Hotels and restaurants want guests greeted when nobody is at the door. They need an egg-shaped reception robot: a stationary figure with a domed head and two flipper arms, over a pedestal with a sloping touchscreen. It turns to a guest, waves, bows and points to the screen. It must see, hear and speak, have lit eyes, and offer three touch keys on its belly. The arms only gesture. The egg should seem to hover, and only the mains and network leads may show.

It runs all day indoors, among children and leaning adults. A stop control must be in sight from the front and both sides, and must cut all motion power.

The monitor is already chosen: 532 x 324 x 30 mm, 4.3 kg, 12 V, four M4 threads on a 100 mm square at its back. Earthed mains enters by an IEC C14 inlet, the network by an RJ45 socket.

This is a middle-priced product. The maker is a small builder of service robots. Hardened moulds and press tools do not repay at this volume, and assembly is by hand with ordinary tools.

| Target | Value |
|---|---|
| Yearly volume | 50 |
| Height | at most 1.75 m |
| Floor space, arms down | at most 0.85 x 0.85 m |
| Width, arms raised | at most 1.05 m |
| Mass, carried by two people | at most 55 kg |
| Touch surface above floor | 700 to 1050 mm |
| Head: turn each way, bow, raise | at least 40°, 12°, 8° |
| Arm: forward, sideways | at least 100°, 80° |
| Gap between moving head and body | at least 10 mm |
| Level push at 1.5 m, any side, standing free | 75 N |
| Hanging arm's tip | 50 N across, 150 N along |
| Tip of an arm raised sideways, level | 150 N |
| Crown; stop control; screen's edge | 100 N; 150 N; 150 N |
| Supply and protection | 230 V, 200 W, IP20 |

**Design reasoning**

**1. Hands load it, gestures do not**

An arm of 291 mm, estimated at 0.23 kg, needs at most 0.23 x 9.81 x 0.146 = 0.33 N m, even with its mass at mid-length. A guest's 50 N at the tip gives 50 x 0.291 = 14.6 N m. So the drives can be small but must yield, and bearings and stops are sized for hands. The worst case is 150 N level on the tip of an arm raised sideways, because no joint can turn away from it.

**2. Standing free without ballast**

I budget 42 kg (412 N), with the centre of mass estimated 46 mm ahead of the shoulder line. The pedestal box is 464 x 384 mm. With feet under its front edge the lever is 166 mm, and it tips at 412 x 166 / 1500 = 46 N. Ballast loses: even with the mass centred in the box, 75 N needs 75 x 1500 / 192 = 586 N, or 60 kg.

Instead the 6 mm S235 base plate has a toe at each corner. The front feet lie 304 mm ahead of the centre of mass, which gives 412 x 304 / 1500 = 83 N. Four holes take M12 floor anchors once the feet are off.

**3. A hovering egg**

The egg's tip measures only 26 x 24 mm. The six leads to the figure take up a 20 mm circle, and a 13 x 9 mm plug must pass beside them, so a tube through the tip has no room.

I carry the egg from behind, on a 40 x 2 mm steel tube that leans 30° inside a white foot. The 150 N pull acts 386 mm above the pedestal: 58 N m of bending, with 70 N m of twist from the arm's reach. On 2160 mm³ that makes about 40 MPa together. A channel under the pedestal's top stiffens it there.

**4. Screen and stop button**

At 25° the screen runs from 928 down to 791 mm above the floor. At 45°, from the same lower edge, it would reach 1020 mm and hide the egg's tip, which is at 945 mm.

The bracket is 3 mm S235. A tongue carries the stop button in the middle, before the screen's lower edge. Pressed with 150 N, it and the screen's weight bend the bracket over the pedestal's edge with about 36 N m; 231 mm of width gives 346 mm³ and 103 MPa. A steel duct below encloses switch and lead.

**5. One spindle unit for pan and both swings**

The simple way hangs each arm on a servo's horn. The raised-arm load would put 150 x 0.291 = 44 N m on a 6 mm shaft: about 2060 MPa. It fails.

- A 25 mm spindle of 6061-T6 runs in two 6805 bearings with centres 21 mm apart. The outer one carries 150 x 372.5 / 21 = 2.7 kN.
- The servo stands 45 mm aside and drives through 20 and 40 teeth, module 1.5. That leaves the 18 mm bore free for leads.
- The servo is rated 0.65 N m, so the spindle gets 0.9 x 2 x 0.65 = 1.17 N m against 0.33 needed.
- The servo's clutch slips at 2.5 N m, which limits the acetal pinion's tooth to 167 N. A hardened pin in a groove of the 7075 wheel then stops the joint.

**6. Nod and lift: the servo turns, the trunnions carry**

The second servo sits in a clevis on the spindle. A fork round it runs on two trunnions in bronze bushes; two pins pass only torque. The raised-arm load puts about 1 kN on each bush.

The arm's lever must pass a slot too narrow for a finger, so its waist is 8 x 7 mm. There 150 x 264.5 mm on 65 mm³ gives about 607 MPa. Mild steel would yield; 450 HB wear plate stands about 1200 MPa.

The head, estimated at 1.3 kg, may have its centre of mass 51 mm off the nod axis before it asks 0.65 N m.

**7. No place that bites**

The neck ends in a ball about the nod axis, and the head's bowl follows it at 1.5 mm, too close for a finger. Between bowl and body the opposite holds: the deck is dished and the chin shallow, so the gap stays open. It is 25 mm level, and about 14 mm vertically at the chin with the head 14° down.

**8. Frame and skins**

Two uprights of 4 mm 5052-H32, flanged at both edges, join a floor plate and a neck plate. Shells are sintered PA12, mostly 3 mm thick, filled and sprayed. They need no moulds, and bosses and laps come free. The visor is smoked polycarbonate drawn over a simple tool. Behind it sit two boards of 37 LEDs and the camera.

**9. Power and leads**

Six stalled servos draw 6 x 1.4 = 8.4 A. At most the figure takes 10 A, screen and computer about 2 A each and the fan 0.13 A: 14.1 A, or 170 W, from a 17 A supply. The stop button opens a relay in the servo rail.

Each lead through a spindle is held before it and anchored in its bore, so there it only twists. The door's 21 slots give 5800 mm² for a fan opening of 4500 mm². The pedestal's top folds down over the rear panel, so spills run off outside.

**Making**

- Sheet parts: laser-cut and bent. Pedestal body, top and beam are welded, then powder-coated.
- Spindles, housings, carriers, wheels: turned, then milled.
- Yoke and lever: both legs faced in one set-up, so the trunnions line up.
- Antennae: silicone pressed round brass inserts in a plain two-plate mould.
- Bought: servos, bearings, bushes, monitor, computer, supply, fan, inlet, stop switch, camera, distance sensor, speakers, microphones, lifting handles, feet, floor anchors.

**Assembly and service**

1. Bolt the box to its base; slide in the tray with supply and computer from behind.
2. Fit the post, lower the seat shell over it, add the floor plate.
3. Build each arm on its upright, and the head on the neck plate, at the bench.
4. Fit left side, controller, neck unit, right side, then flippers.
5. Close chest and back; fit screen, rear panel and door.
6. On site, unscrew the feet, bolt the base to the floor and tighten each anchor to its maker's torque.

Panel and door give access to the pedestal; the back shell comes off with six screws.

**Check against the brief**

- Volume: met, no hardened tool. Price: not costed.
- Height: met, 1578 mm.
- Floor space: met, 670 x 753 mm with the stop tongue.
- Width, arms raised: met, 936 mm.
- Mass: to be weighed. The budget is 42 kg, but the parts may add up to 48 kg. Each 500 N handle then carries 235 N.
- Touch surface: met, 791 to 928 mm, and 20 mm lower once the robot is bolted down.
- Head: met, 45°, 14° and 10°. Arm: met, 120° and 90°.
- Head gap: to be gauged; I estimate 12.6 mm at the narrowest, and 10.7 mm if a hand pushes the head onto its stops.
- Push at 1.5 m: 83 N calculated; to be tested, since it rests on the estimated centre of mass.
- Hanging arm: met. Across, a clutch slips and the joint's stop, a pin at the swing and two blocks at the lift, bears 14.6 N m. The pin's 630 N puts about 1 kN on the inner bearing, against 2.9 kN static; along, the outer one sees under 0.6 kN.
- Raised arm, 150 N: missed standing free, as the robot tips at about 97 N. A child can pull like that, so every robot must be bolted down through its four M12 holes before guests meet it. Four M12 expansion anchors for concrete come in its box. This takes a concrete floor that may be drilled; the buyer has still to be asked, and for any other floor I have no answer yet. With the feet off, the pull acts 1266 mm above the floor: 190 N m. Even without the robot's weight, the two anchors on the far side then share 190 / 0.58 = about 330 N, and one alone holds several kN in sound concrete. The structure is then near its limits: 2.7 kN on a bearing of about 2.9 kN static, so the make matters, and an estimated 180 MPa in uprights that yield at 193. Before release the uprights' stress must be worked out with their holes, and their 4 mm sheet thickened if it comes no lower; the bearing's make must be fixed by its data sheet. Then to be tested. The model shows the robot on its feet, without the floor anchors.
- Crown: to be tested on the printed dome; the neck plate sees 30 MPa.
- Stop button: the bracket holds, at 103 MPa; the pedestal's 2 mm top under its studs is to be tested. Screen's edge: less in the middle; its corners are to be tested.
- 200 W: to be tested; 170 W of load needs a supply at least 85% efficient.
- IP20: to be tested with the finger probe; vents are 4 mm wide.
- Stop control: in sight from the front and both sides, since it stands clear of the screen's lower edge. Its relay feeds all six servos, but a single contact can weld: the risk assessment must settle whether a second, monitored one is needed.
- Running all day: not shown; the life of servos and twisting leads must be worked out from the gestures per day.
- Touch keys: three are drawn; sensing through 3 mm of key is to be tried.
- Visible leads: met, only mains and network plug in from outside, at the rear panel.

design.py (build123d, millimetres) builds the pieces and their assembly, and ends with product, the parts list, where each made piece names the folder of its shop programs. Part 1 of 4:

FILE: design.py
import math
from collections import defaultdict
from functools import cache
from itertools import accumulate

from build123d import *


CUT, KEEP = Mode.SUBTRACT, Mode.INTERSECT

# ---- Fasteners
CLEAR = {2.5: 2.9, 3: 3.4, 4: 4.5, 6: 6.6}
CLINCH_HOLE, STUD_HOLE = 5.4, 5  # for an M4 clinch nut, and in a coated sheet that goes over several M4 studs
COUNTERSINK = 2.24 * 4  # ISO 10642 M4
STANDOFF_D, STANDOFF_L = 4.2, 8
PILOT, PASS, HEAD_ROOM = 2.3, 3.3, 6.2  # for 2.9 mm tapping screws
PCB = 1.6
BUSH_HOLE, SMALL_BUSH_HOLE, BUSH_BARB, BUSH_FINGER, TIE_HOLE = 18, 16, 0.5, 6, 4.8  # snap bushes and push-mount cable ties
FOAM, FOAM_GAP = 3, 2  # foam pads, free and squeezed

# ---- Pedestal; z from the floor
DESK = 900
BOX_HALF, BOX_REAR, BOX_R = 232, 172, 10
BOX_FRONT, BOX_T, TOP_T = -212, 1.5, 2
RETURN_X, SOLE_X, SOLE_Y = 202, 192, (-190, 150)  # flanges at the back and on the base
FOOT_H, BASE_T, BASE_LAP, BASE_ROOT = 20, 6, 10, 100
BASE_TOP = FOOT_H + BASE_T
FOOT_X, FOOT_Y, FOOT_PAD = 310, (-350, 270), 25  # it stands a push of a fifth of its weight at the head, and 800 N on the screen's edge
FEET = [(x, y) for x in (-FOOT_X, FOOT_X) for y in FOOT_Y]
FLOOR_FIXINGS = [(x, y) for x in (-265, 265) for y in (-285, 220)]  # M12 anchors, for which the feet come off
BASE_WINDOW = (290, 240)
BASE_BOLTS, SOLE_HOLE = [(x, y) for x in (-208, 208) for y in (-165, 120)], 8
GRIP_AT, GRIP_FLANGE, GRIP_CUT = (15, 778), (244, 62), (214, 48)  # it reaches over the centre of mass
GRIP_STUDS, GRIP_STUD_L = [(u, v) for u in (-114, 114) for v in (-20, 20)], 9
DRIP_GAP, DRIP_Z = 1, 886  # the top folds down over the rear panel, so that what is spilt runs off outside
PANEL_HALF, PANEL_Z, DOOR_Z, PANEL_SCREW_X = 220, (620, 896), (30, 618), 211
PANEL_STUDS, PANEL_SCREWS = ([(s * PANEL_SCREW_X, z) for s in (-1, 1)] for z in (640, 876))  # the studs and the top's lip hold it while it is fixed
DOOR_STUDS, DOOR_SCREWS = ([(s * PANEL_SCREW_X, z) for s in (-1, 1) for z in rows] for rows in ([598], [60, 330]))
DOOR_GRIP = (0, 540)
DOOR_VENT, DOOR_VENTS = (70, 4), [(90 * u, DOOR_Z[0] + 130 + 12 * v) for u in (-1, 0, 1) for v in range(-3, 4)]
FAN_AT, FAN_SIZE, FAN_PITCH, FAN_DEEP = (0, 780), 80, 71.5, 25
INLET_AT, INLET_CUT, INLET_PITCH = (-120, 680), (28, 48), 40  # IEC 60320 C14
NET_AT, PANEL_BORE = (120, 680), 22.3  # 22 mm panel parts
PANEL_EARTHS = {"tray": (-30, 645), "inlet": (-30, 670)}  # a stud for each earth wire's end
TRAY_EARTHS = {name: (22 * k - 88, 76) for k, name in enumerate(["supply", "body", "panel", "door"])}
DOOR_EARTH, BEAM_EARTH = (-30, 330), (-66, 874)
TRAY_HALF, TRAY_H, TRAY_Y, TRAY_FOOT = 160, 30, (-170, 90), 24
TRAY_SCREWS = [(x, y) for x in (-174, 174) for y in (-145, 65)]
SUPPLY_AT, SUPPLY_SIZE, SUPPLY_PITCH = (-88, -50), (115, 215, 30), (50, 150)
COMPUTER_AT, COMPUTER_SIZE, COMPUTER_PITCH = (78, -50), (130, 180, 45), (100, 100)
FUSES_AT, FUSE_BLOCK, FUSE_SCREW_PITCH = (-8, -5), (34, 66, 14), 78
FUSES = {name: 14 * k - 21 for k, name in enumerate(["fan", "screen", "computer", "figure"])}
BEAM_WIDE, BEAM_H, TIE_Z, SCREEN_TIE_X = 100, 50, 856, -40
TERMINAL_PITCH, GUARD_WIRE, LUG_T = 9.5, 1.6, 0.8
TERMINALS = {name: TERMINAL_PITCH * (k - 4) for k, name in enumerate(["L", "N", "PE", "minus 1", "minus 2", "minus 3", "plus 1", "plus 2", "plus 3"])}
TERMINAL_Y, TERMINAL_Z, TERMINAL_BAY, BARRIER_H = SUPPLY_SIZE[1] / 2 - 8, SUPPLY_SIZE[2] / 2, 15, 8
PORT, PORT_DEEP = (12, 8), 6
PORTS, PORT_Z = {name: 15 * k - 45 for k, name in enumerate(["power", "audio", "controller", "camera", "touch", "video", "network"])}, 15

# ---- Mains: a sheathed cord, clamped by a gland in a screwed cover at each end
CORD, STRAND, GLAND_HOLE, GLAND_THREAD, GLAND_L, EARTH_HOLE = 6.5, 2.8, 12.4, 8, 22, 3.6  # the cord, one of its cores, and glands M12 x 1.5
COVER_WALL, COVER_FOOT, COVER_PLAY, COVER_R = 2, 3, 0.4, 3
INLET_COVER, INLET_DEEP, INLET_STUDS = (58, 60, 56), 28, [(0, -38), (0, 38)]
INLET_TABS, INLET_GLAND = {"L": (-5, 8), "N": (5, 8), "PE": (0, -10)}, (0, 8)
TERMINAL_COVER, TERMINAL_GLAND = (40, 34, 52), ((TERMINALS["L"] + TERMINALS["N"]) / 2, TERMINAL_Y)
COVER_SCREWS = [(TERMINAL_GLAND[0] + u, TERMINAL_Y + 24) for u in (-13, 13)]

# ---- Screen; its own frame starts at the glass's upper edge, with y up the slope
SCREEN_EDGE, SCREEN_TILT = (-110, DESK + 28), 25
SCREEN, DISPLAY = (532, 324, 30), (476, 268)
VESA = 100  # VESA 100, M4
BRACKET_T, BRACKET = 3, [(36, -398, 20), (120, -115, 15), (120, -25, 15)]  # its half outline, with a tongue for the stop button
STOP_Y, STOP_DEEP, LEGEND_D, LEGEND_T = -360, 40, 60, 1  # the button faces up before the screen, in sight from the front and from both sides
DUCT_HALF, DUCT_BRIM, DUCT_DEEP, DUCT_GAP, STOP_LEAD = 20, 39, 38, 1.5, 54  # its lead runs so far under the glass
DUCT_T, DUCT_STUDS = 2, [(x, y) for x in (-31, 31) for y in (-145, -230, -312)]
STUDS = [(x, y) for x in (-95, 95) for y in (-45, -100)]
LEAD_WINDOW_Y, LEAD_WINDOW = -68, (70, 30)
SCREEN_FRAME = Pos(0, *SCREEN_EDGE) * Rot(SCREEN_TILT, 0, 0)

# ---- Torso; z from the pedestal's top
WALL, SEAM = 3, 0.5
EDGE_R = 0.5  # where an opening leaves a printed skin at a slant, its edge is rounded
# rows: z, half width, y of the front, of the widest line and of the back, fullness of the front
TORSO = [(45, 13, -57, -45, -33, 2), (49, 28, -70, -44, -18, 2), (57, 44, -83, -44, -3, 1.9), (71, 62, -99, -43, 15, 1.85),
         (94, 81, -117, -42, 35, 1.8), (131, 102, -139, -41, 57, 1.8), (180, 119, -160, -39, 76, 1.9), (240, 132, -177, -37, 91, 2.05),
         (305, 140, -189, -35, 101, 2.2), (375, 145, -197, -32, 106, 2.35), (450, 147, -202, -30, 108, 2.45)]
BACK_FULL = 2.3
# the chest as (y, z) in the middle; toward the sides it sweeps back, and the deck behind it with it
CHEST = [(-199, 250), (-192, 308), (-188, 343), (-183, 367), (-176, 381), (-164, 392), (-147, 401)]
# the deck is dished under the head and rises to a rim at shoulders and back; its z at each y, in rows from the middle to the side
DECK_Y = (-120, -70, -10, 25, 60, 130)
DECK = [(411, 420, 424, 421, 419, 424), (410, 419, 424, 420.5, 418.5, 426), (409, 416, 424, 419, 419, 430),
        (409, 413, 420.5, 419.5, 425.5, 430), (411.5, 417, 423, 430, 437, 434), (414, 429, 440, 442, 445, 436)]
DECK_HALF, DECK_SWEEP, CREASE_R = 160, 34, 6
WAIST, TONGUE_R, TONGUE_FOOT, WING_X = 175, 41, (63, 207), 104
BELLY_BACK = [(-11, 0), (-86, WAIST)]
COLLAR = [(0, -150), (25, -143), (50, -122), (70, -80), (81, 0), (60, 60), (0, 80)]
COLLAR_T = 1.5
TAIL_HALF, TAIL_Y, TAIL_GAP, TAIL_KNEE, TAIL_R = 46, (32, 150), 2, 25, 10  # the foot behind the egg, its back
LAMP_Y, LAMP_Z, LAMP_TILT, LENS_D, LENS_CROWN = -187, 338, 6, 71, 5
LENS_SEAT, LENS_RIM_D, LENS_RIM, LAMP_RING, LAMP_DEEP = 8, 75, 2.5, 17, 34  # depths behind the lens's edge
LAMP_SCREW_R, LAMP_BOARD_D = 45, 100
LAMP_EARS, EAR_DEEP, EAR = [(-57, 0), (57, 0)], 20, 10  # bear 250 N on the lens
KEYS = {"upper": (241, 74, 21), "middle": (184, 110, 17), "lower": (133, 98, 13)}  # z, width, height
KEY_PROUD, KEY_DOT, SMILE = 0.8, 3, (14, 25)  # the lower key's ends taper: over what length, at what radius
SENSOR_AT, SENSOR_WINDOW = (0, 0), (6.5, 4)
SENSOR_BOARD, SENSOR_CHIP, SENSOR_SEAT = (18, 13, 1), (4.9, 2.5, 1.6), 14  # VL53L1X; the seat lies so far before the key board
SENSOR_LEAD = 12  # the key board's hole passes the lead's plug, a four-pole JST PH of 9.8 x 4.5
KEY_Y, KEY_TILT, KEY_DEEP, KEY_BOARD = -158, 19, 12, (48, 140)
CUSHION, CUSHION_X, KEY_RIM = 12, 17, 1.5
KEY_SCREWS = [(x, y) for x in (-17, 17) for y in (-26, 34)]
MIC_AT, MIC_TILT, MIC_HOLE, MIC_D, MIC_L, MIC_SEAT = (57, -170, 383), 45, 4, 12, 6, 4
LUGS = [((58, 290), (40, 290), -162), ((84, 208), (68, 188), -120)]  # chest's boss, belly's post, y of their faces
LUG_TAB = 6
SHELL_SCREWS = [(109, 200), (122, 260), (129, 318)]
SPEAKER_AT, SPEAKER_Y, SPEAKER_SIZE, SPEAKER_PITCH = (38, 345), 79, 50, 42
SPEAKER_TIE = (34, 74, 290)  # on a rib of the back shell
LAMP_FRAME = Plane(Pos(0, LAMP_Y, LAMP_Z) * Rot(-90 - LAMP_TILT, 0, 0))  # z into the torso
KEY_FRAME = Plane(Pos(0, KEY_Y, KEYS["middle"][0]) * Rot(KEY_TILT - 90, 0, 0)).offset(KEY_DEEP)

# ---- Frame and post
SHEET, BEND_R = 2, 2
PLATE, PLATE_R, FRAME_X, FRAME_FRONT = 4, 4, 92, -60  # bears 100 N on the head, and 150 N on a raised flipper
FLANGE_TOP, REAR_FLANGE_X, REAR_FLANGE_Y, REAR_FLANGE_Z = 400, 66, 68, 300  # the uprights' flanges stiffen them up to the shoulders
POST_D, POST_WALL, POST_LEAN, POST_Y, POST_BORE = 40, 2, 30, 82, 30
FLANGE, FLANGE_T, FLANGE_PCD, FLANGE_BORE = 80, 6, 90, 32
FLOOR_Z, FLOOR_Y = 180, (-66, 26)
POST_RISE = FLOOR_Z - 2 * FLANGE_T
POST_TOP_Y = POST_Y - POST_RISE * math.tan(math.radians(POST_LEAN))
FLOOR_SCREWS = [(-50, 200), (10, 200)]
SEAT_SCREWS = [(x, y) for x in (-70, 70) for y in (-52, -6)]
NECK_PLATE_Z, NECK_TABS = 380, [(-62, -38), (38, 58)]
NECK_STUDS = [((a + b) / 2, 360) for a, b in NECK_TABS]
BOARD_PLATE_Y, BOARD_PLATE_Z = 10, (215, 315)
BOARD_PLATE_SCREWS = [(-4, 228), (-4, 268)]
CONTROLLER, CONTROLLER_Z, CONTROLLER_HOLES = (130, 96), 265, [(u, v) for u in (-60, 0, 60) for v in (-43, 43)]
CHEST_Y, CHEST_FLANGE_Z, CHEST_SCREWS = -70, 218, [(107, 232), (107, 301)]
SWING_LEAD_AT, BOARD_LEADS_AT = (-36, 290), (72, 290)  # bushes in upright and board plate, which keep the standing leads under the gears
LIFT_TIE, CAMERA_TIE, TIE_EAR = (50, 360), (0, 265), 7  # x and z of ties on the board plate; the margin round them
NECK_TIE_Y, NECK_TIE_Z = -3, 329  # and of the one on its bent tab

# ---- Sockets, each in its board's own x and y
SOCKETS = {"right swing": (47, 41), "right lift": (35, 41), "lamp": (23, 41), "eyes": (11, 41),
           "nod": (-11, 41), "pan": (-23, 41), "left lift": (-35, 41), "left swing": (-47, 41),
           "right microphone": (58, 22), "left microphone": (-58, 22), "right speaker": (58, 6), "left speaker": (-58, 6),
           "power": (-42, -40), "stop": (-16, -40), "usb": (13, -40), "keys": (29, -40), "audio": (46, -40)}
EYE_SOCKETS, LAMP_SOCKET, KEY_SOCKET, SENSOR_SOCKET = {"in": (0, -10), "out": (0, 10)}, (0, 22), (0, -26), (0, 20)

# ---- Bus servo; z along its shaft, its horn toward -z, its tail toward -x
SERVO_NOSE, SERVO_TAIL, SERVO_HALF, SERVO_FACE = 10, 35, 12.5, 12
HORN_D, HORN_FACE, HORN_T, HORN_PCD, HORN_BORE, HORN_RECESS = 20, 15, 4.5, 14, 8, 2
HORN_HOLE = 3.2  # close holes for its M3 screws, which carry the torque
DRIVE_PIN, DRIVE_PIN_L, DRIVE_PIN_IN, DRIVE_PIN_PLAY = 3, 6, 2.2, 0.1  # two pins in the horn's plain holes pass its torque, and no other load
SERVO_HOLES, SERVO_BACK_HOLES = ([(x, y) for x in row for y in (-8.5, 8.5)] for row in ((-15, -31), (-23, -31)))
SERVO_TAP, SERVO_CLOSE = 8, 2.6  # close holes in the frame fix the gears' centres
SOCKET_Z, SOCKET, SOCKET_DEEP = 5, (10, 5.5), 4

# ---- Spindle unit of the pan and of both swings; z outward from its frame plate
BEARING_BORE, BEARING_D, BEARING_W, RING_D, LIP_D = 25, 37, 7, 28.5, 33  # bearing 6805
TIGHT = 0.02  # interference of outer rings, pins and key
SPACER_L, SPACER_PLAY, WHEEL_PLAY, LEAD_IN, SPINDLE_LEAD = 7, 0.1, 0.05, 0.5, 0.8
STACK = 2 * BEARING_W + 2 * SPACER_L  # 150 N on a raised flipper is 2.7 kN on the outer bearing, within its static 2.9
HOUSING_D, HOUSING_L, HOUSING_FLANGE_D, HOUSING_FLANGE, HOUSING_PCD = 43, 30, 59, 12, 49
PIN_D, PIN_R, PIN_DEEP, PIN_L, DOWEL_L = 5, 23, 10, 20, 14  # the stop bears 15 N m
SPINDLE_BORE, SPINDLE_END, HUB_D, HUB_Z, PILOT_D, PILOT_L = 18, -24, 44, (31, 37), 20, 1.5
HUB_MID, HUB_TAP, HUB_HOLES = sum(HUB_Z) / 2, 8, [(x, y) for x in (-16, 16) for y in (-5.5, 5.5)]
MODULE, WHEEL_TEETH, PINION_TEETH, GEAR_W, BACKLASH = 1.5, 40, 20, 10, 0.15
CENTRES = MODULE * (WHEEL_TEETH + PINION_TEETH) / 2
PINION_HUB, SPIGOT_D, SPIGOT_L = SPACER_L - (HORN_FACE - SERVO_FACE), HORN_BORE - 0.1, HORN_RECESS - 0.5
KEY_W, KEY_L, KEY_SUNK, KEYWAY_TO = 4, 8, 2.2, 14.5  # DIN 6885 A
CLIP_D, CLIP_T, CLIP_GROOVE = 23.9, 1.2, 1.3  # DIN 471, 25 mm
WAVE_BORE, WAVE_D, WAVE_T, WAVES, WAVE_FITTED = 25.5, 33, 0.4, 3, 1.5  # 2.5 high when free; it takes up the stack's tolerances, with 65 N
SHIM_D, SHIM_T = 35, 1  # DIN 988, between wave washer and circlip
SHIM_Z = -SPACER_L - GEAR_W - WAVE_FITTED - SHIM_T
CLIP_Z = SHIM_Z + CLIP_GROOVE - CLIP_T
ANCHOR_D, ANCHOR_L, ANCHOR_Z, ANCHOR_GROOVE = 19, 8, 26.5, 18.4  # a rubber insert, squeezed in a groove of the bore, anchors the leads to the spindle
ANCHOR_HOLES = {"servo": ((-2, 3.5), 3), "eyes": ((-2, -3.5), 3.5), "camera": ((4, 0), 3)}
GROOVE_W, GROOVE_DEEP, OVERRUN = 5.6, 4, 3
REACH = 85  # from the frame plate to the second axis
PAN_RANGE, NOD_RANGE, SWING_RANGE, LIFT_RANGE = (-45, 45), (-10, 14), (-30, 120), (-5, 90)
STOP_GROOVES = [(0, (SWING_RANGE[1] - SWING_RANGE[0]) / 2 + OVERRUN), (180, PAN_RANGE[1] + OVERRUN)]  # middle, half angle

# ---- Second axis, of the nod and of both lifts: two legs on trunnions in the carrier's cheeks; y along it
CHEEK_BORE, CHEEK_SEAT, CHEEK_BUSH_L, CHEEK_FLANGE, CHEEK_TIGHT = 8, 10, 5.5, (15, 1), 0.04  # flanged plain bush, ISO 3547
TRUNNION_D, TRUNNION_BORE, TRUNNION_L, TRUNNION_LEAD = CHEEK_BORE - 0.05, 4.1, 8, 0.3  # a sleeve that is screwed to a leg
TRUNNION_COLLAR = (12, 1.3)  # it runs 0.2 off the bush's flange
LEG_IN, LEG_T, LEG_GAP = 15, 4, 0.5
LEG_OUT = LEG_IN + LEG_T
LEG_STOCK = 0.5  # milled off each leg's outer face, so that the two trunnions stand in line and at their distance
CHEEK_IN, CHEEK_OUT = LEG_OUT + LEG_GAP, 24.5
SERVO_Y = HORN_FACE + LEG_GAP - LEG_IN  # of the servo's middle
SERVO_BAY = (SERVO_Y - HORN_FACE - 0.3, SERVO_Y + SERVO_FACE)
CARRIER_R, CARRIER_BALL_R, CARRIER_NOSE, CARRIER_FLAT, CARRIER_BASE, CARRIER_WALL, CARRIER_SINK = 23, 28, 12.5, 16.5, 5, 4, 5
LEVER_T, LEVER_TAIL, TAIL_ROOM, CORNER_R = 8, 17, 19.5, 4
# a block on each cheek stops the legs: it lies so far behind the axis, and so far to its -x side
LIFT_STOPS, NOD_STOPS = (LIFT_RANGE[0] - OVERRUN, LIFT_RANGE[1] + OVERRUN), (NOD_RANGE[0] - 1, NOD_RANGE[1] + 1)
STOP_BEHIND = (LEVER_T / 2 - CARRIER_FLAT * math.sin(math.radians(LIFT_STOPS[0]))) / math.cos(math.radians(LIFT_STOPS[0]))
STOP_ASIDE = LEVER_T / 2 * math.sin(math.radians(LIFT_STOPS[1])) - LEVER_TAIL * math.cos(math.radians(LIFT_STOPS[1]))

# ---- Arm; origin in the ball's centre, x outward, z up
SHOULDER_Z, BALL_R, STUB_R, BALL_WALL = 386, 31, 26, 2.5
STUB_GAP, STUB_FLAT, BALL_SCREWS = 1.5, 25, [(-38.5, -21), (-38.5, 21)]
DRUM_R, DRUM_HALF, DRUM_BACK, DRUM_ROOM = 27.3, 11.5, 9, 15.5
LEVER_W, LEVER_R, LEVER_Z = 10, 2, (-14.5, -23, -108)  # crotch, root and end; bears 150 N across the flipper's tip at half its yield
WAIST_W, WAIST_R, WAIST_Z = 7, 8, (-26.5, -33.5, -38)  # of the lever, where it passes the ball's slot
LEVER_HOLES, LEVER_TAPS, FLIPPER_SEAT, SLOT_PLAY, SLOT_RUN = [(-7.5, -19), (7.5, -19)], (-70, -100), 9, 0.4, 25
# rows: z, x of the middle, half width, half thickness
FLIPPER = [(-1, 0, 34.5, 3), (-20, 0, 35, 5.5), (-50, 1, 36.5, 8.5), (-90, 3.5, 40, 11), (-135, 5, 44, 11.5), (-180, 4, 43, 10),
           (-220, 1, 37, 7.5), (-255, -3.5, 27, 5), (-277, -7, 17, 3.5), (-287, -8.5, 9.5, 2.5), (-291, -9, 3, 1.2)]
FLIPPER_FULL, FLIPPER_WALL, FLIPPER_GAP = 2.4, 2, 1.2

# ---- Head; origin where pan and nod axes meet
NECK_Y, NOD_Z = -24, NECK_PLATE_Z + REACH
SLEEVE_R = 50
SLEEVE_WALL, NECK_GAP = 2, 3.5
NECK_BALL_R, NECK_BALL_GAP, SLEEVE_TOP = 60, 1.5, REACH + 1  # a ball about the nod axis, which the bowl follows too closely for a finger
HEAD_HALF, HEAD_DEEP, HEAD_SEAM, HEAD_TOP, HEAD_FULL = 147, 125, -5, 152, 2.3
HEAD_BOTTOM = -16  # a shallow chin, which leaves a finger's gap over the deck
BOWL_SWEEP = 32  # from the rim to the flat of its underside
VISOR = [(0, 49), (26, 45), (52, 35), (80, 25), (101, 22), (116, 30), (122, 49), (117, 76), (101, 101), (76, 120), (40, 129), (0, 131)]
VISOR_T, VISOR_TAPE, LEDGE = 2, 0.8, 5
EYE_AT, EYE_TURN, EYE_TILT, PUPIL_D = (62, 80), 25, 27, 24
PUPIL_CROWN, PUPIL_L, PUPIL_RIM_D, PUPIL_RIM, PUPIL_PLAY = 0.8, 4, 29, 1.5, 0.2
EYE_D, LED_PITCH = 63, 9  # the largest disc that an eye shows
EYE_LEDS = [(LED_PITCH * u, LED_PITCH * v) for v in range(-3, 4) for u in range(-3, 4) if LED_PITCH * math.hypot(u, v) < EYE_D / 2]
EYE_DEEP, EYE_BOARD, EYE_PITCH, MASK_H, MASK_WALL = 23, 68, 56, 7, 1.2
CAMERA_Z, CAMERA_TILT, BEZEL_D, BEZEL_PROUD, BEZEL_MOUTH = 64, 17, 20, 0.8, 15
CAMERA_HOLE, BEZEL_DEEP, BEZEL_THROAT = 16, 5, 8  # it leaves the lens 80 degrees
CAMERA_L, CAMERA_PITCH, CAMERA_LEAD = 27, 20, (0, 8)
YOKE_TOP, YOKE_HALF, YOKE_TAIL, YOKE_SCREWS = 18, 23, 16, [(x, y) for x in (-6, 6) for y in (-16, 16)]
YOKE_PINS = 45  # the slant of its drive pins
NOTCH_RELIEF = 3  # degrees by which the edges of its notch fall away from the stop block
BOWL_POSTS = [(-88, -18), (88, -18), (-45, 58), (45, 58)]
DOME_SCREWS, DOME_SCREW_Z, DOME_SEAT, DOME_LUG = (-160, -115, 115, 160), 4, 3, (6, 19)  # degrees from the front; depths under the skin
HEAD_LEADS, HEAD_TIE = (0, 40), (-36, 0)
ANTENNA_AT, ANTENNA_LEAN, ANTENNA_BALL = (53, 18, 144), 14, 13
ANTENNA = [(0, 0, 10), (14, 0.3, 8), (30, 1.8, 6.4), (46, 4.6, 5.4), (65, 9, 5)]  # height, offset, diameter
ANTENNA_PEG, ANTENNA_FLOOR, CORE_D, CORE_L, CORE_PROUD, CORE_TAP = 5, 2.5, 4.5, 12, 0.5, 6.5

PAN, NOD, POSE = -6, 3, {1: (5, -3), -1: (-5, 1)}


# ================================================================ Sketches that many pieces share

def across(y):
    """The plane of (x, z) at y; it extrudes toward the front."""
    return Plane.XZ.offset(-y)


def grid(wide, high, at=(0, 0)):
    return [(at[0] + u * wide / 2, at[1] + v * high / 2) for u in (-1, 1) for v in (-1, 1)]


def polar(r, *angles):
    return [(r * math.cos(math.radians(a)), r * math.sin(math.radians(a))) for a in angles]


def ring_of_four(pcd, turn=0):
    return polar(pcd / 2, *(turn + 45 + 90 * k for k in range(4)))


def drive_pins(angle=90):
    return polar(HORN_PCD / 2, angle, angle + 180)


def both(points):
    return [(side * x, y) for side in (-1, 1) for x, y in points]


def mirrored(half):
    """The corners of a symmetric outline, from those of its one half."""
    return half + [(-u, *rest) for u, *rest in half[::-1]]


def dots(plane, points, d):
    with BuildSketch(plane) as sketch:
        with Locations(*points):
            Circle(d / 2)
    return sketch.sketch


def pads(plane, points, wide, high, r=0):
    with BuildSketch(plane) as sketch:
        with Locations(*points):
            RectangleRounded(wide, high, r) if r else Rectangle(wide, high)
    return sketch.sketch


def links(plane, pairs, wide):
    with BuildSketch(plane) as sketch:
        for a, b in pairs:
            SlotCenterPoint(((a[0] + b[0]) / 2, (a[1] + b[1]) / 2), b, wide)
    return sketch.sketch


def profile(plane, corners):
    """A polygon; a corner's third number is its radius."""
    with BuildSketch(plane) as sketch:
        Polygon(*[c[:2] for c in corners], align=None)
        for c in corners:
            if len(c) > 2:
                fillet(sketch.vertices().sort_by_distance((c[0], c[1], 0))[0], c[2])
    return sketch.sketch


def strip(plane, line, t, r):
    """The section of a bent sheet: one face runs through the points, the metal lies to their left, r is the inner radius."""
    points = [Vector(*p) for p in line]
    ways = [(b - a).normalized() for a, b in zip(points, points[1:])]
    near, far = [], []
    for p, a, b in zip(points, ways[:1] + ways, ways + ways[-1:]):
        q = p + Vector(0, 0, 1).cross(a + b) * (t / (1 + a.dot(b)))
        turn = a.cross(b).Z
        radii = [(), ()] if abs(turn) < 1e-6 else [(r + t,), (r,)] if turn > 0 else [(r,), (r + t,)]
        near.append((p.X, p.Y, *radii[0]))
        far.append((q.X, q.Y, *radii[1]))
    return profile(plane, near + far[::-1])


def inset(points, by, closed=False):
    """The points, moved to the right of their run."""
    out, n = [], len(points)
    for k, (u, v) in enumerate(points):
        a, b = (points[k - 1], points[(k + 1) % n]) if closed else (points[max(k - 1, 0)], points[min(k + 1, n - 1)])
        out.append((u + by * (b[1] - a[1]) / math.dist(a, b), v - by * (b[0] - a[0]) / math.dist(a, b)))
    return out


def oval(plane, half, grow=0):
    """A smooth symmetric outline through its right half."""
    with BuildSketch(plane) as sketch:
        with BuildLine():
            Spline(inset(half + [(-u, v) for u, v in half[-2:0:-1]], grow, closed=True), periodic=True)
        make_face()
    return sketch.sketch


def prism(sketch, amount, within=None):
    with BuildPart() as part:
        extrude(sketch, amount)
        if within:
            add(within, mode=KEEP)
    return part.part


def full_curve(angle, full):
    """A point of the unit superellipse: 2 is a circle, more is fuller."""
    s, c = math.sin(math.radians(angle)), math.cos(math.radians(angle))
    r = (abs(s) ** full + abs(c) ** full) ** (-1 / full)
    return r * s, r * c


# ================================================================ Torso

@cache
def egg(wall=0):
    """The egg, so far under its skin."""
    sections = []
    for k, (z, half, front, widest, rear, full) in enumerate(TORSO):
        a, b = TORSO[max(k - 1, 0)], TORSO[min(k + 1, len(TORSO) - 1)]
        lean = math.atan2(b[1] - a[1], b[0] - a[0])
        less, points = wall * math.cos(lean), []
        for angle in range(0, 360, 15):
            behind = not 90 <= angle <= 270
            u, v = full_curve(angle, BACK_FULL if behind else full)
            points.append(Vector((half - less) * u, widest + ((rear - widest if behind else widest - front) - less) * v, z + wall * math.sin(lean)))
        sections.append(Wire([Edge.make_spline(points, periodic=True, parameters=list(range(len(points) + 1)))]))
    return Solid.make_loft(sections)


@cache
def over_deck(wall=0):
    """All that lies above the deck and before the chest."""
    sections = []
    middle = CHEST + list(zip(DECK_Y, DECK[0]))
    along = list(accumulate(map(math.dist, middle, middle[1:]), initial=0))
    for row in range(1 - len(DECK), len(DECK)):
        share = row / (len(DECK) - 1)
        x = share * DECK_HALF
        line = [Vector(x, y + DECK_SWEEP * share**2, z) for y, z in inset(CHEST + list(zip(DECK_Y, DECK[abs(row)])), wall)]
        corners = [line[-1], Vector(x, line[-1].Y, 500), Vector(x, -260, 500), Vector(x, -260, line[0].Z), line[0]]
        sections.append(Wire([Edge.make_spline(line, parameters=along), *(Edge.make_line(a, b) for a, b in zip(corners, corners[1:]))]))
    return Solid.make_loft(sections)


@cache
def torso(wall=0):
    with BuildPart() as skin:
        add(egg(wall))
        add(over_deck(wall), mode=CUT)
        fillet([e for e in skin.edges() if e.bounding_box().min.Z > WAIST], CREASE_R - wall / 2)
    return skin.part


@cache
def torso_wall():
    with BuildPart() as shell:
        add(torso())
        add(torso(WALL), mode=CUT)
    return shell.part


def belly_outline(grow=0):
    """The grey shield seen from the front: an arc round the lamp, the tongue's flanks and the wings."""
    foot_x, foot_z = TONGUE_FOOT
    drop = LAMP_Z - foot_z
    touch = math.acos(TONGUE_R / math.hypot(foot_x, drop)) - math.atan2(drop, foot_x)
    x, z = (TONGUE_R + grow) * math.cos(touch), LAMP_Z + (TONGUE_R + grow) * math.sin(touch)
    flank = [(x, z), (foot_x + grow, foot_z + grow), (WING_X + grow, WAIST + grow - SEAM), (160, WAIST + grow - SEAM), (160, 0)]
    with BuildSketch(across(0)) as sketch:
        with BuildLine():
            Polyline(flank + [(-u, v) for u, v in flank[::-1]])
            ThreePointArc((-x, z), (0, LAMP_Z + TONGUE_R + grow), (x, z))
        make_face()
        fillet([v for v in sketch.vertices() if abs(v.Y - foot_z - grow) < 0.01], 8)
    return sketch.sketch


def neck_opening():
    return links(Plane.XY.offset(NECK_PLATE_Z + 20), [((0, NECK_Y), (0, NECK_Y + 60))], 2 * (SLEEVE_R + NECK_GAP))


def stub_openings():
    return dots(Plane.YZ, [(0, SHOULDER_Z)], 2 * (STUB_R + STUB_GAP))


def mic_frame(side):
    x, y, z = MIC_AT
    return Plane(Pos(side * x, y, z) * Rot(-90 - MIC_TILT, 0, 0))


def make_chest_shell():
    lugs = [(across(y), both([boss])) for boss, _, y in LUGS]
    with BuildPart() as inside:
        extrude(dots(across(CHEST_Y), both(CHEST_SCREWS), 11), 120)
        extrude(pads(across(CHEST_Y), both([(x + 25, z) for x, z in CHEST_SCREWS]), 50, 2.5), 120)
        extrude(dots(across(0), both(SHELL_SCREWS), 8), 16)
        extrude(pads(across(0), both([(x + 12, z) for x, z in SHELL_SCREWS]), 24, 5), 16)
        for plane, points in lugs:
            extrude(dots(plane, points, 8), 40)
        extrude(dots(LAMP_FRAME.offset(EAR_DEEP), LAMP_EARS, EAR), -EAR_DEEP - 5)
        for side in (-1, 1):
            extrude(dots(mic_frame(side).offset(-5), [(0, 0)], MIC_D + 4), 5 + MIC_SEAT + MIC_L)
        add(torso(WALL / 2), mode=KEEP)
    with BuildPart() as shell:
        add(torso_wall())
        extrude(pads(across(0), [(0, WAIST + 150)], 400, 300), 250, mode=KEEP)
        extrude(belly_outline(SEAM), 250, mode=CUT)
        add(prism(oval(Plane.XY.offset(NECK_PLATE_Z), COLLAR, SEAM), 80, over_deck(COLLAR_T + 0.1)), mode=CUT)
        extrude(neck_opening(), 60, mode=CUT)
        extrude(stub_openings(), 200, both=True, mode=CUT)
        add(inside.part)
        extrude(dots(across(CHEST_Y), both(CHEST_SCREWS), 5), 9, mode=CUT)  # M4 heat-set inserts
        extrude(dots(across(0), both(SHELL_SCREWS), PILOT), 12, mode=CUT)
        for plane, points in lugs:
            extrude(dots(plane, points, PILOT), 8, mode=CUT)
        extrude(dots(LAMP_FRAME.offset(EAR_DEEP), LAMP_EARS, PILOT), -10, mode=CUT)
        for side in (-1, 1):
            extrude(dots(mic_frame(side), [(0, 0)], MIC_HOLE), 10, both=True, mode=CUT)
            extrude(dots(mic_frame(side).offset(MIC_SEAT), [(0, 0)], MIC_D), MIC_L + 1, mode=CUT)
    return shell.part


def make_back_shell():
    speakers, (tie_x, tie_y, tie_z) = both([SPEAKER_AT]), SPEAKER_TIE
    speaker_screws = [p for at in speakers for p in grid(SPEAKER_PITCH, SPEAKER_PITCH, at)]
    sound = [(x + u, z + v) for x, z in speakers for u, v in [(0, 0), *polar(9, *range(0, 360, 60)), *polar(18, *range(0, 360, 30))]]
    with BuildPart() as inside:
        extrude(dots(across(0), both(SHELL_SCREWS), HEAD_ROOM + 3.2), -80)
        extrude(pads(across(0), both([(x + 12, z) for x, z in SHELL_SCREWS]), 24, 5), -80)
        extrude(dots(across(SPEAKER_Y), speakers, SPEAKER_SIZE), -40)
        extrude(dots(across(SPEAKER_Y), speakers, SPEAKER_SIZE - 5), -40, mode=CUT)
        extrude(dots(across(SPEAKER_Y), speaker_screws, 7), -40)
        extrude(pads(across(tie_y - TIE_EAR), both([(tie_x - SHEET / 2, tie_z)]), SHEET, 2 * TIE_EAR), -40)
        extrude(dots(Plane.YZ, [(tie_y, tie_z)], TIE_HOLE), tie_x, both=True, mode=CUT)
        add(torso(WALL / 2), mode=KEEP)
    rim = {wall: section(torso(wall), Plane.XZ, mode=Mode.PRIVATE).face() for wall in (WALL / 2, WALL + 0.5, WALL + 2.5)}
    with BuildPart() as lip:  # laps 4 mm into the chest shell
        extrude(rim[WALL / 2], 3, dir=(0, 1, 0))
        extrude(rim[WALL + 0.5], 4, dir=(0, -1, 0))
        extrude(rim[WALL + 2.5], 5, dir=(0, 1, 0), both=True, mode=CUT)
        extrude(pads(across(0), [(0, WAIST + 160)], 400, 300), 10, both=True, mode=KEEP)
        extrude(pads(across(0), both(SHELL_SCREWS), 40, 11), 10, mode=CUT)
        extrude(pads(across(0), [(0, NOD_Z)], 2 * (SLEEVE_R + NECK_GAP + 1), 120), 10, both=True, mode=CUT)
        extrude(pads(across(0), both([(FRAME_X + 20, NOD_Z)]), 80, 120), 10, both=True, mode=CUT)  # over the shoulders and their wheels
    with BuildPart() as shell:
        add(torso_wall())
        extrude(pads(across(0), [(0, WAIST + 150)], 400, 300), -250, mode=KEEP)
        add(lip.part)
        extrude(dots(Plane.XY.offset(NECK_PLATE_Z + 20), [(0, NECK_Y)], 2 * (SLEEVE_R + NECK_GAP)), 60, mode=CUT)
        extrude(stub_openings(), 200, both=True, mode=CUT)
        add(inside.part)
        extrude(dots(across(0), both(SHELL_SCREWS), PASS), -10, mode=CUT)
        extrude(dots(across(6), both(SHELL_SCREWS), HEAD_ROOM), -100, mode=CUT)
        extrude(dots(across(SPEAKER_Y), speaker_screws, PILOT), -9, mode=CUT)
        extrude(dots(across(SPEAKER_Y), sound, 4), -40, mode=CUT)
    return shell.part


def tail(wall=0):
    """The foot that hides the post and leans with it."""
    front, rear = TAIL_Y[0] + 1.2 * wall, TAIL_Y[1] - 1.2 * wall
    lean, low = math.tan(math.radians(POST_LEAN)), TAIL_GAP - wall
    with BuildPart() as foot:
        extrude(profile(Plane.YZ, [(front - low * lean, low), (rear, low), (rear, TAIL_KNEE, 40 - wall), (rear - 100, WAIST), (front - 130 * lean, 130)]),
                TAIL_HALF - wall, both=True)
        flanks = [e for face in foot.faces().filter_by(Plane.YZ) for e in face.edges()]
        fillet([e for e in flanks if e.center().Z > low + 1 and e.bounding_box().min.Z < 100], TAIL_R - wall)
    return foot.part


def make_seat_shell():
    behind = [(y + SEAM, z - SEAM) for y, z in BELLY_BACK]
    with BuildPart() as posts:  # carry it under the floor plate
        extrude(dots(Plane.XY.offset(FLOOR_Z), SEAT_SCREWS, 9), -130)
        extrude(pads(Plane.XY.offset(WAIST - 2), [(1.4 * x, y) for x, y in SEAT_SCREWS], 0.8 * abs(SEAT_SCREWS[0][0]), 2), -120)
        add(egg(WALL / 2), mode=KEEP)
        extrude(profile(Plane.YZ, [(behind[0][0] + 1, 0), (behind[1][0] + 1, WAIST), (behind[1][0] + 1, 200), (200, 200), (200, 0)]), 200, both=True, mode=KEEP)
    with BuildPart() as shell:
        add(egg())
        add(tail())
        add(egg(WALL), mode=CUT)
        add(tail(WALL), mode=CUT)
        extrude(profile(Plane.YZ, [*behind, (200, WAIST - SEAM), (200, -SEAM)]), 200, both=True, mode=KEEP)
        add(posts.part)
        extrude(dots(Plane.XY.offset(FLOOR_Z), SEAT_SCREWS, PILOT), -10, mode=CUT)
    return shell.part


def key_outline(name, grow=0):
    (z, wide, high), (taper, sweep) = KEYS[name], SMILE
    if name != "lower":
        return pads(across(-100), [(0, z)], wide + 2 * grow, high + 2 * grow, 0.4 * high + grow)
    half = [(wide / 2 - taper, z - high / 2, sweep), (wide / 2 + 5, z + high / 2, KEY_RIM + 1)]
    with BuildSketch(across(-100)) as sketch:
        add(profile(Plane.XY, mirrored(half)))
        offset(amount=grow)
    return sketch.sketch


def lamp_screws():
    return polar(LAMP_SCREW_R, 90, 210, 330)


def make_belly_panel():
    with BuildPart() as inside:
        extrude(dots(LAMP_FRAME.offset(-5), [(0, 0)], 2 * TONGUE_R - 1.4), 5 + LAMP_RING)
        extrude(dots(KEY_FRAME, KEY_SCREWS, 7), -20)
        for _, post, y in LUGS:
            extrude(dots(across(y), both([post]), 8), 50)
        add(torso(WALL / 2), mode=KEEP)
    with BuildPart() as panel:
        add(torso_wall())
        extrude(belly_outline(), 250, mode=KEEP)
        extrude(profile(Plane.YZ, [*BELLY_BACK, (BELLY_BACK[1][0], 450), (-250, 450), (-250, 0)]), 200, both=True, mode=KEEP)
        add(inside.part)
        for boss, post, y in LUGS:
            extrude(links(across(y), zip(both([boss]), both([post])), 9), -LUG_TAB)
            extrude(dots(across(y), both([boss]), PASS), -LUG_TAB, mode=CUT)
        extrude(links(LAMP_FRAME.offset(LAMP_RING), [((0.8 * u, 0.8 * v), (u, v)) for u, v in lamp_screws()], 8), -7)
        extrude(dots(LAMP_FRAME.offset(-10), [(0, 0)], LENS_D + 0.8), 40, mode=CUT)
        extrude(dots(LAMP_FRAME.offset(LENS_SEAT), [(0, 0)], LENS_RIM_D + 1), 20, mode=CUT)
        extrude(dots(LAMP_FRAME.offset(LAMP_RING), lamp_screws(), PILOT), -7, mode=CUT)
        extrude(dots(KEY_FRAME, KEY_SCREWS, PILOT), -9, mode=CUT)
        for name in KEYS:
            extrude(key_outline(name, SEAM), 120, mode=CUT)
    return panel.part


def key_place(name):
    """Where that key lies along the key board."""
    return (KEYS[name][0] - KEY_FRAME.origin.Z) / KEY_FRAME.y_dir.Z


def touch_key(name):
    """Conductive lacquer all over its back is the electrode, 3 mm under the finger; it runs up two posts to the cushions."""
    z, _, high = KEYS[name]
    with BuildPart() as posts:  # the cushions also push the key against the panel
        extrude(pads(across(-100), both([(CUSHION_X, z)]), CUSHION, high - 1), 120)
        add(egg(1), mode=KEEP)
        split(bisect_by=KEY_FRAME.offset(-FOAM_GAP), keep=Keep.BOTTOM)
    with BuildPart() as key:
        add(prism(key_outline(name), 120, egg(-KEY_PROUD)))
        add(prism(key_outline(name, 2.5), 120, egg(WALL + 0.1)))
        add(egg(WALL + 2), mode=CUT)
        add(prism(key_outline(name, -KEY_RIM), 120, egg(WALL - KEY_PROUD)), mode=CUT)
        add(posts.part)
        if name == "upper":
            add(prism(dots(across(-100), [(0, z)], KEY_DOT), 120).cut(egg()), mode=CUT)
        if name == "middle":  # the sensor's chip stands in its window, just under the face
            seat, (wide, tall, _) = KEY_FRAME.offset(-SENSOR_SEAT), SENSOR_BOARD
            extrude(pads(seat, [SENSOR_AT], wide + 0.6, tall + 0.6), SENSOR_SEAT, mode=CUT)
            extrude(pads(seat, [SENSOR_AT], *SENSOR_WINDOW, 1.2), -10, mode=CUT)
    return key.part


def make_upper_key():
    return touch_key("upper")


def make_middle_key():
    return touch_key("middle")


def make_lower_key():
    return touch_key("lower")


def make_collar():
    with BuildPart() as collar:
        extrude(oval(Plane.XY.offset(NECK_PLATE_Z), COLLAR), 80)
        split(bisect_by=across(-SEAM))
        extrude(neck_opening(), 80, mode=CUT)
        add(over_deck(COLLAR_T), mode=KEEP)
        add(over_deck(0.1), mode=CUT)
    return collar.part


def lens(d, crown, long, rim_d, rim):
    """A domed lens with a rim at its back; its edge lies at z = 0 and it looks toward -z."""
    with BuildPart() as part:
        with BuildSketch(Plane.XZ):
            with BuildLine():
                Polyline((d / 2, 0), (d / 2, long), (rim_d / 2, long), (rim_d / 2, long + rim), (0, long + rim), (0, -crown))
                TangentArc((0, -crown), (d / 2, 0), tangent=(1, 0))
            make_face()
        revolve(axis=Axis.Z)
    return part.part


def make_chest_lens():
    return lens(LENS_D, LENS_CROWN, LENS_SEAT, LENS_RIM_D, LENS_RIM)


def make_lamp_cup():  # its ears lead a push on the lens into the chest shell
    with BuildPart() as cup:
        extrude(dots(Plane.XY.offset(LAMP_DEEP), [(0, 0)], LENS_RIM_D), LENS_SEAT + LENS_RIM + FOAM_GAP - LAMP_DEEP)
        extrude(links(Plane.XY.offset(LAMP_DEEP), [((0.8 * u, 0.8 * v), (u, v)) for u, v in lamp_screws()], 8), LAMP_RING - LAMP_DEEP)
        extrude(links(Plane.XY.offset(EAR_DEEP), [LAMP_EARS], EAR), EAR)
        extrude(dots(Plane.XY, [(0, 0)], LENS_RIM_D - 5), LAMP_DEEP, mode=CUT)
        extrude(dots(Plane.XY, lamp_screws() + LAMP_EARS, PASS), LAMP_DEEP, mode=CUT)
    return cup.part


# ================================================================ Head

@cache
def skull(wall=0):
    """The dome, so far under its skin; it runs on a little below its rim."""
    sections = []
    for rise in (-8 - wall, *range(0, 85, 8), 88.5):
        up, out = full_curve(rise, HEAD_FULL)
        points = [Vector((HEAD_HALF - wall) * out * u, (HEAD_DEEP - wall) * out * v, HEAD_SEAM + (HEAD_TOP - HEAD_SEAM - wall) * up) for v,
                  u in polar(1, *range(0, 360, 15))]
        sections.append(Wire([Edge.make_spline(points, periodic=True, parameters=list(range(len(points) + 1)))]))
    return Solid.make_loft(sections)


def on_face(x, z):
    r = HEAD_HALF * (1 - ((z - HEAD_SEAM) / (HEAD_TOP - HEAD_SEAM)) ** HEAD_FULL) ** (1 / HEAD_FULL)
    return Pos(x, -math.sqrt(r * r - x * x) * HEAD_DEEP / HEAD_HALF, z)


def eye_frame(side):
    """On the visor's face, z into the head."""
    return Plane(on_face(side * EYE_AT[0], EYE_AT[1]) * Rot(0, 0, side * EYE_TURN) * Rot(-90 - EYE_TILT, 0, 0))


def camera_frame():
    """On the visor's face, z into the head."""
    return Plane(on_face(0, CAMERA_Z) * Rot(-90 - CAMERA_TILT, 0, 0))


def camera_tab():
    """The face of the head plate's tab that carries the camera."""
    return camera_frame().offset(BEZEL_DEEP + 0.5 + CAMERA_L)


def dome_screw_frame(angle):
    """On the dome's skin, y up, z into the head."""
    (v, u), = polar(1, angle)
    inward = Vector(-u / HEAD_HALF, v / HEAD_DEEP)
    return Plane((HEAD_HALF * u, -HEAD_DEEP * v, DOME_SCREW_Z), x_dir=Vector(0, 0, 1).cross(inward), z_dir=inward)


def antenna_frame(side):
    x, y, z = ANTENNA_AT
    return Plane(Pos(side * x, y, z) * Rot(0, 0, 90 - 90 * side) * Rot(0, ANTENNA_LEAN, 0))


def antenna_peg(plane):
    with BuildSketch(plane) as sketch:
        Circle(ANTENNA[0][2] / 2 - 1)
        Rectangle(20, ANTENNA[0][2] - 4, mode=KEEP)
    return sketch.sketch


def make_head_dome():
    with BuildPart() as inside:  # the face is thicker, for the visor's ledge
        extrude(pads(across(-25), [(0, HEAD_TOP / 2 + 16)], 2 * HEAD_HALF + 10, HEAD_TOP), 125)
        add(skull(VISOR_T + VISOR_TAPE + 2.4), mode=CUT)
        for frame in map(dome_screw_frame, DOME_SCREWS):
            extrude(dots(frame, [(0, 0)], HEAD_ROOM + 3), DOME_LUG[0])
        add(skull(WALL / 2), mode=KEEP)
    with BuildPart() as dome:
        add(skull())
        add(skull(WALL), mode=CUT)
        split(bisect_by=Plane.XY.offset(HEAD_SEAM + SEAM))
        add(inside.part)
        window = prism(oval(across(0), VISOR, SEAM), 150)
        add(window.cut(skull(VISOR_T + VISOR_TAPE)), mode=CUT)
        extrude(oval(across(0), VISOR, 0.2 - LEDGE), 150, mode=CUT)
        rims = dome.edges().filter_by(lambda e: e.is_closed and e.bounding_box().max.Y < 0)
        lip, _, ledge, _ = rims.sort_by(lambda e: e.bounding_box().min.Y)
        fillet([lip, ledge], EDGE_R)
        for frame in map(dome_screw_frame, DOME_SCREWS):  # round the back of its rim
            extrude(dots(frame, [(0, 0)], PASS), DOME_LUG[0], mode=CUT)
            extrude(dots(frame.offset(DOME_SEAT), [(0, 0)], HEAD_ROOM), -DOME_SEAT - 1, mode=CUT)
        for side in (-1, 1):
            seat, socket = antenna_frame(side).offset(1), ANTENNA_PEG + CORE_PROUD
            extrude(dots(seat, [(0, 0)], ANTENNA[0][2] + 3), -socket - ANTENNA_FLOOR)
            extrude(antenna_peg(seat), -socket, mode=CUT)
            extrude(dots(seat, [(0, 0)], CLEAR[3]), -socket - ANTENNA_FLOOR, mode=CUT)
    return dome.part


def antenna_core(drilled=True):
    """A grooved brass insert with a blind thread, in the antenna's coordinates."""
    r, low = CORE_D / 2, -ANTENNA_PEG - CORE_PROUD
    groove = low + CORE_TAP + 0.5
    with BuildPart() as core:
        revolve(profile(Plane.XZ, [(0, low), (r, low), (r, groove), (r - 1, groove), (r - 1, groove + 2), (r, groove + 2), (r, groove + 2.5),
                                   (0, low + CORE_L)]), Axis.Z)
        if drilled:
            extrude(dots(Plane.XY.offset(low), [(0, 0)], 3), CORE_TAP, mode=CUT)
    return core.part


def antenna():
    with BuildPart() as stalk:
        for z, x, d in ANTENNA:
            with BuildSketch(Plane.XY.offset(z)):
                with Locations((x, 0)):
                    Circle(d / 2)
        loft()
        with Locations((ANTENNA[-1][1], 0, ANTENNA[-1][0])):
            Sphere(ANTENNA_BALL / 2, rotation=(0, 0, 90))
        extrude(antenna_peg(Plane.XY), -ANTENNA_PEG)  # keys it to the dome
    return stalk.part


def make_antenna():  # firm silicone, which bends under a hand
    with BuildPart() as part:
        add(antenna())
        add(antenna_core(drilled=False), mode=CUT)  # bonded round an insert that is screwed down from inside the dome
    return part.part

def make_visor():
    with BuildPart() as visor:
        add(skull())
        add(skull(VISOR_T), mode=CUT)
        extrude(oval(across(-30), VISOR), 100, mode=KEEP)
        extrude(dots(camera_frame(), [(0, 0)], CAMERA_HOLE), 10, both=True, mode=CUT)
        for side in (-1, 1):
            extrude(dots(eye_frame(side), [(0, 0)], PUPIL_D), 10, both=True, mode=CUT)
    return visor.part


def make_eye_lens():
    return lens(PUPIL_D - PUPIL_PLAY, PUPIL_CROWN, PUPIL_L, PUPIL_RIM_D, PUPIL_RIM)


def make_camera_bezel():  # a hood that keeps the eyes' light from the lens; it looks toward -z
    flange, body = BEZEL_D / 2, (CAMERA_HOLE - PUPIL_PLAY) / 2
    with BuildPart() as bezel:
        revolve(profile(Plane.XZ, [(BEZEL_MOUTH / 2, -BEZEL_PROUD), (flange, -BEZEL_PROUD), (flange, 0), (body, 0), (body, BEZEL_DEEP - LEAD_IN),
                                   (body - LEAD_IN, BEZEL_DEEP), (BEZEL_THROAT / 2, BEZEL_DEEP), (BEZEL_THROAT / 2, BEZEL_DEEP - LEAD_IN)]), Axis.Z)
    return bezel.part


def dish(rows):
    """A loft through (z, how far inside the head's widest outline)."""
    with BuildPart() as part:
        for z, less in rows:
            with BuildSketch(Plane.XY.offset(z)):
                Ellipse(HEAD_DEEP - less, HEAD_HALF - less, rotation=90)
        loft()
    return part.part


def underside(wall=0, last=0):
    """The bowl, so far under its skin; at every pan and nod a finger's 12 mm stay free between it and the deck."""
    return dish([(HEAD_SEAM - down * (HEAD_SEAM - HEAD_BOTTOM - wall), BOWL_SWEEP - out * (BOWL_SWEEP - 1.3 * wall))
                 for out, down in polar(1, 75, 60, 45, 30, 15, last)])


def make_head_bowl():
    floor, (near, far) = Plane.XY.offset(HEAD_BOTTOM + 1), DOME_LUG
    with BuildPart() as room:
        add(underside(WALL / 2))
        extrude(room.faces().sort_by(Axis.Z)[-1], YOKE_TOP - HEAD_SEAM + 1)
    with BuildPart() as inside:  # posts, ribs, lugs for the dome and a rim round the neck
        extrude(dots(Plane.XY.offset(HEAD_BOTTOM), BOWL_POSTS, 9), YOKE_TOP - HEAD_BOTTOM)
        extrude(links(floor, [((x, y), (1.5 * x, 1.5 * y)) for x, y in BOWL_POSTS], 2), 9)
        extrude(dots(floor, [(0, 0)], 2 * (NECK_BALL_R + WALL)), 4)
        for frame in map(dome_screw_frame, DOME_SCREWS):
            side = Plane(frame.origin, x_dir=frame.z_dir, z_dir=-frame.x_dir)
            extrude(profile(side, [(near, HEAD_BOTTOM - DOME_SCREW_Z), (far, HEAD_BOTTOM - DOME_SCREW_Z), (far, 5), (near + 1, 5), (near, 4)]), 4.5, both=True)
        add(room.part, mode=KEEP)
    with BuildPart() as bowl:
        add(underside())
        add(dish([(HEAD_SEAM - 1, WALL + 0.6), (HEAD_SEAM + 4, WALL + 0.6)]))  # lip inside the dome
        add(underside(WALL, -3), mode=CUT)
        add(dish([(HEAD_SEAM - 2, WALL + 2.6), (HEAD_SEAM + 5, WALL + 2.6)]), mode=CUT)
        add(inside.part)
        Sphere(NECK_BALL_R + NECK_BALL_GAP, mode=CUT)
        extrude(dots(Plane.XY.offset(YOKE_TOP), BOWL_POSTS, PILOT), -10, mode=CUT)
        for frame in map(dome_screw_frame, DOME_SCREWS):
            extrude(dots(frame.offset(near), [(0, 0)], PILOT), far - near - 2, mode=CUT)
    return bowl.part


def yoke_leg():
    """Its outline as (y, z); at the two ends of the nod the edges of its notch meet the carrier's stop block, and only far from the axis."""
    back, forward = (-angle for angle in NOD_STOPS)
    brink, heel = Vector(CARRIER_FLAT, -STOP_BEHIND).rotate(Axis.Z, back), Vector(STOP_ASIDE, 2 - YOKE_TAIL).rotate(Axis.Z, forward)
    rise, lean = (math.tan(math.radians(angle)) for angle in (back - NOTCH_RELIEF, forward + NOTCH_RELIEF))
    on_top = lambda y: (y, brink.Y + (y - brink.X) * rise)
    on_side = lambda z: (heel.X - (z - heel.Y) * lean, z)
    notch = on_side(on_top(on_side(0)[0])[1] / (1 + rise * lean))
    return profile(Plane.YZ, [(-YOKE_HALF, YOKE_TOP), (-YOKE_HALF, 4, 4), (-8, -YOKE_TAIL, 6), (*on_side(-YOKE_TAIL), 1.5), (*notch, 2), (*on_top(YOKE_HALF), 2),
                              (YOKE_HALF, YOKE_TOP)])


def yoke():
    x, top, low = LEG_OUT + LEG_STOCK, YOKE_TOP, -YOKE_TAIL - 1
    with BuildPart() as bent:
        extrude(strip(Plane.XZ, [(x, low), (x, top), (-x, top), (-x, low)], LEG_T, PLATE_R), YOKE_HALF, both=True)
        extrude(yoke_leg(), x, both=True, mode=KEEP)
    return bent.part


def make_nod_yoke():
    with BuildPart() as part:
        add(yoke())
        extrude(pads(Plane.YZ, [(0, 0)], 3 * YOKE_HALF, 3 * YOKE_TOP), LEG_OUT, both=True, mode=KEEP)
        extrude(dots(Plane.YZ, [(0, 0)], 4), LEG_OUT, both=True, mode=CUT)
        extrude(dots(Plane.YZ, drive_pins(YOKE_PINS), DRIVE_PIN - TIGHT), -LEG_OUT, mode=CUT)
        extrude(dots(Plane.XY, YOKE_SCREWS, 3), YOKE_TOP, mode=CUT)
    return part.part


def eye_tab(side):
    """The face of the head plate's tab that carries an eye board."""
    return eye_frame(side).offset(EYE_DEEP + STANDOFF_L - SHEET)


def make_head_plate():
    level, stem, lean, front = Plane.XY.offset(YOKE_TOP), 40, math.radians(EYE_TILT), -68
    top = camera_tab().from_local_coords((0, -16))
    foot = top.Y - (top.Z - YOKE_TOP) * math.tan(math.radians(CAMERA_TILT))
    with BuildPart() as plate:
        extrude(profile(level, [(-22, front), (22, front), (100, -32, 10), (100, -6, 10), (54, 70, 10), (-54, 70, 10), (-100, -6, 10), (-100, -32, 10)]), SHEET)
        extrude(strip(Plane.YZ, [(top.Y, top.Z), (foot, YOKE_TOP), (front + 8, YOKE_TOP)], SHEET, BEND_R), 16, both=True)
        for side in (-1, 1):
            tab = eye_tab(side)
            upright = Plane(tab.origin, x_dir=Vector(0, 0, 1).cross(tab.x_dir), z_dir=tab.x_dir)
            drop = tab.origin.Z - YOKE_TOP
            root = (-drop * math.tan(lean), -drop)
            extrude(strip(upright, [(0, 0), root, (root[0] + 55, -drop)], SHEET, BEND_R), stem / 2, both=True)
            extrude(pads(tab, [(0, 0)], EYE_BOARD, EYE_BOARD, 4), SHEET)
            extrude(pads(tab, [(0, 0)], 30, 44, 4), SHEET, mode=CUT)
            extrude(dots(tab, grid(EYE_PITCH, EYE_PITCH), STANDOFF_D), SHEET, mode=CUT)
        extrude(dots(camera_tab(), both([(CAMERA_PITCH / 2, 0)]), CLEAR[3]), SHEET, mode=CUT)
        extrude(dots(camera_tab(), [CAMERA_LEAD], 10), SHEET, mode=CUT)
        extrude(dots(level, YOKE_SCREWS + BOWL_POSTS, CLEAR[3]), SHEET, mode=CUT)
        extrude(dots(level, [HEAD_LEADS], BUSH_HOLE), SHEET, mode=CUT)
        extrude(dots(level, [HEAD_TIE], TIE_HOLE), SHEET, mode=CUT)
    return plate.part


def make_eye_mask():  # a cell for each LED
    with BuildPart() as mask:
        extrude(pads(Plane.XY, EYE_LEDS, LED_PITCH + MASK_WALL, LED_PITCH + MASK_WALL), MASK_H)
        extrude(links(Plane.XY, [((0.75 * u, 0.75 * v), (u, v)) for u, v in grid(EYE_PITCH, EYE_PITCH)], 7), 2)
        extrude(pads(Plane.XY, EYE_LEDS, LED_PITCH - MASK_WALL, LED_PITCH - MASK_WALL), MASK_H, mode=CUT)
        extrude(dots(Plane.XY, grid(EYE_PITCH, EYE_PITCH), CLEAR[3]), MASK_H, mode=CUT)
    return mask.part


def make_neck_sleeve():  # the dark neck
    floor, bore, inner, hollow = HUB_Z[1] + 1, HUB_D / 2 + 0.25, SLEEVE_R - SLEEVE_WALL, NECK_BALL_R - SLEEVE_WALL
    foot = lambda r, ball: (r, REACH - math.sqrt(ball**2 - r**2))
    rim = lambda ball: (math.sqrt(ball**2 - (SLEEVE_TOP - REACH) ** 2), SLEEVE_TOP)
    with BuildPart() as sleeve:
        with BuildSketch(Plane.XZ):
            with BuildLine():
                Polyline(foot(inner, hollow), (inner, floor + WALL), (STUB_R - 1, floor + WALL), (bore, HUB_Z[1]), (bore, HOUSING_L), (STUB_R, HOUSING_L),
                         (STUB_R, floor), (SLEEVE_R, floor), foot(SLEEVE_R, NECK_BALL_R))
                RadiusArc(foot(SLEEVE_R, NECK_BALL_R), rim(NECK_BALL_R), -NECK_BALL_R)
                Line(rim(NECK_BALL_R), rim(hollow))
                RadiusArc(rim(hollow), foot(inner, hollow), hollow)
            make_face()
        revolve(axis=Axis.Z)
        extrude(dots(Plane.XZ, [(0, HUB_MID)], CLEAR[3]), STUB_R, both=True, mode=CUT)
        for side in (-1, 1):
            extrude(links(across(side * STUB_FLAT), [((0, HOUSING_L), (0, HUB_MID))], 7), -side * 5, mode=CUT)
    return sleeve.part
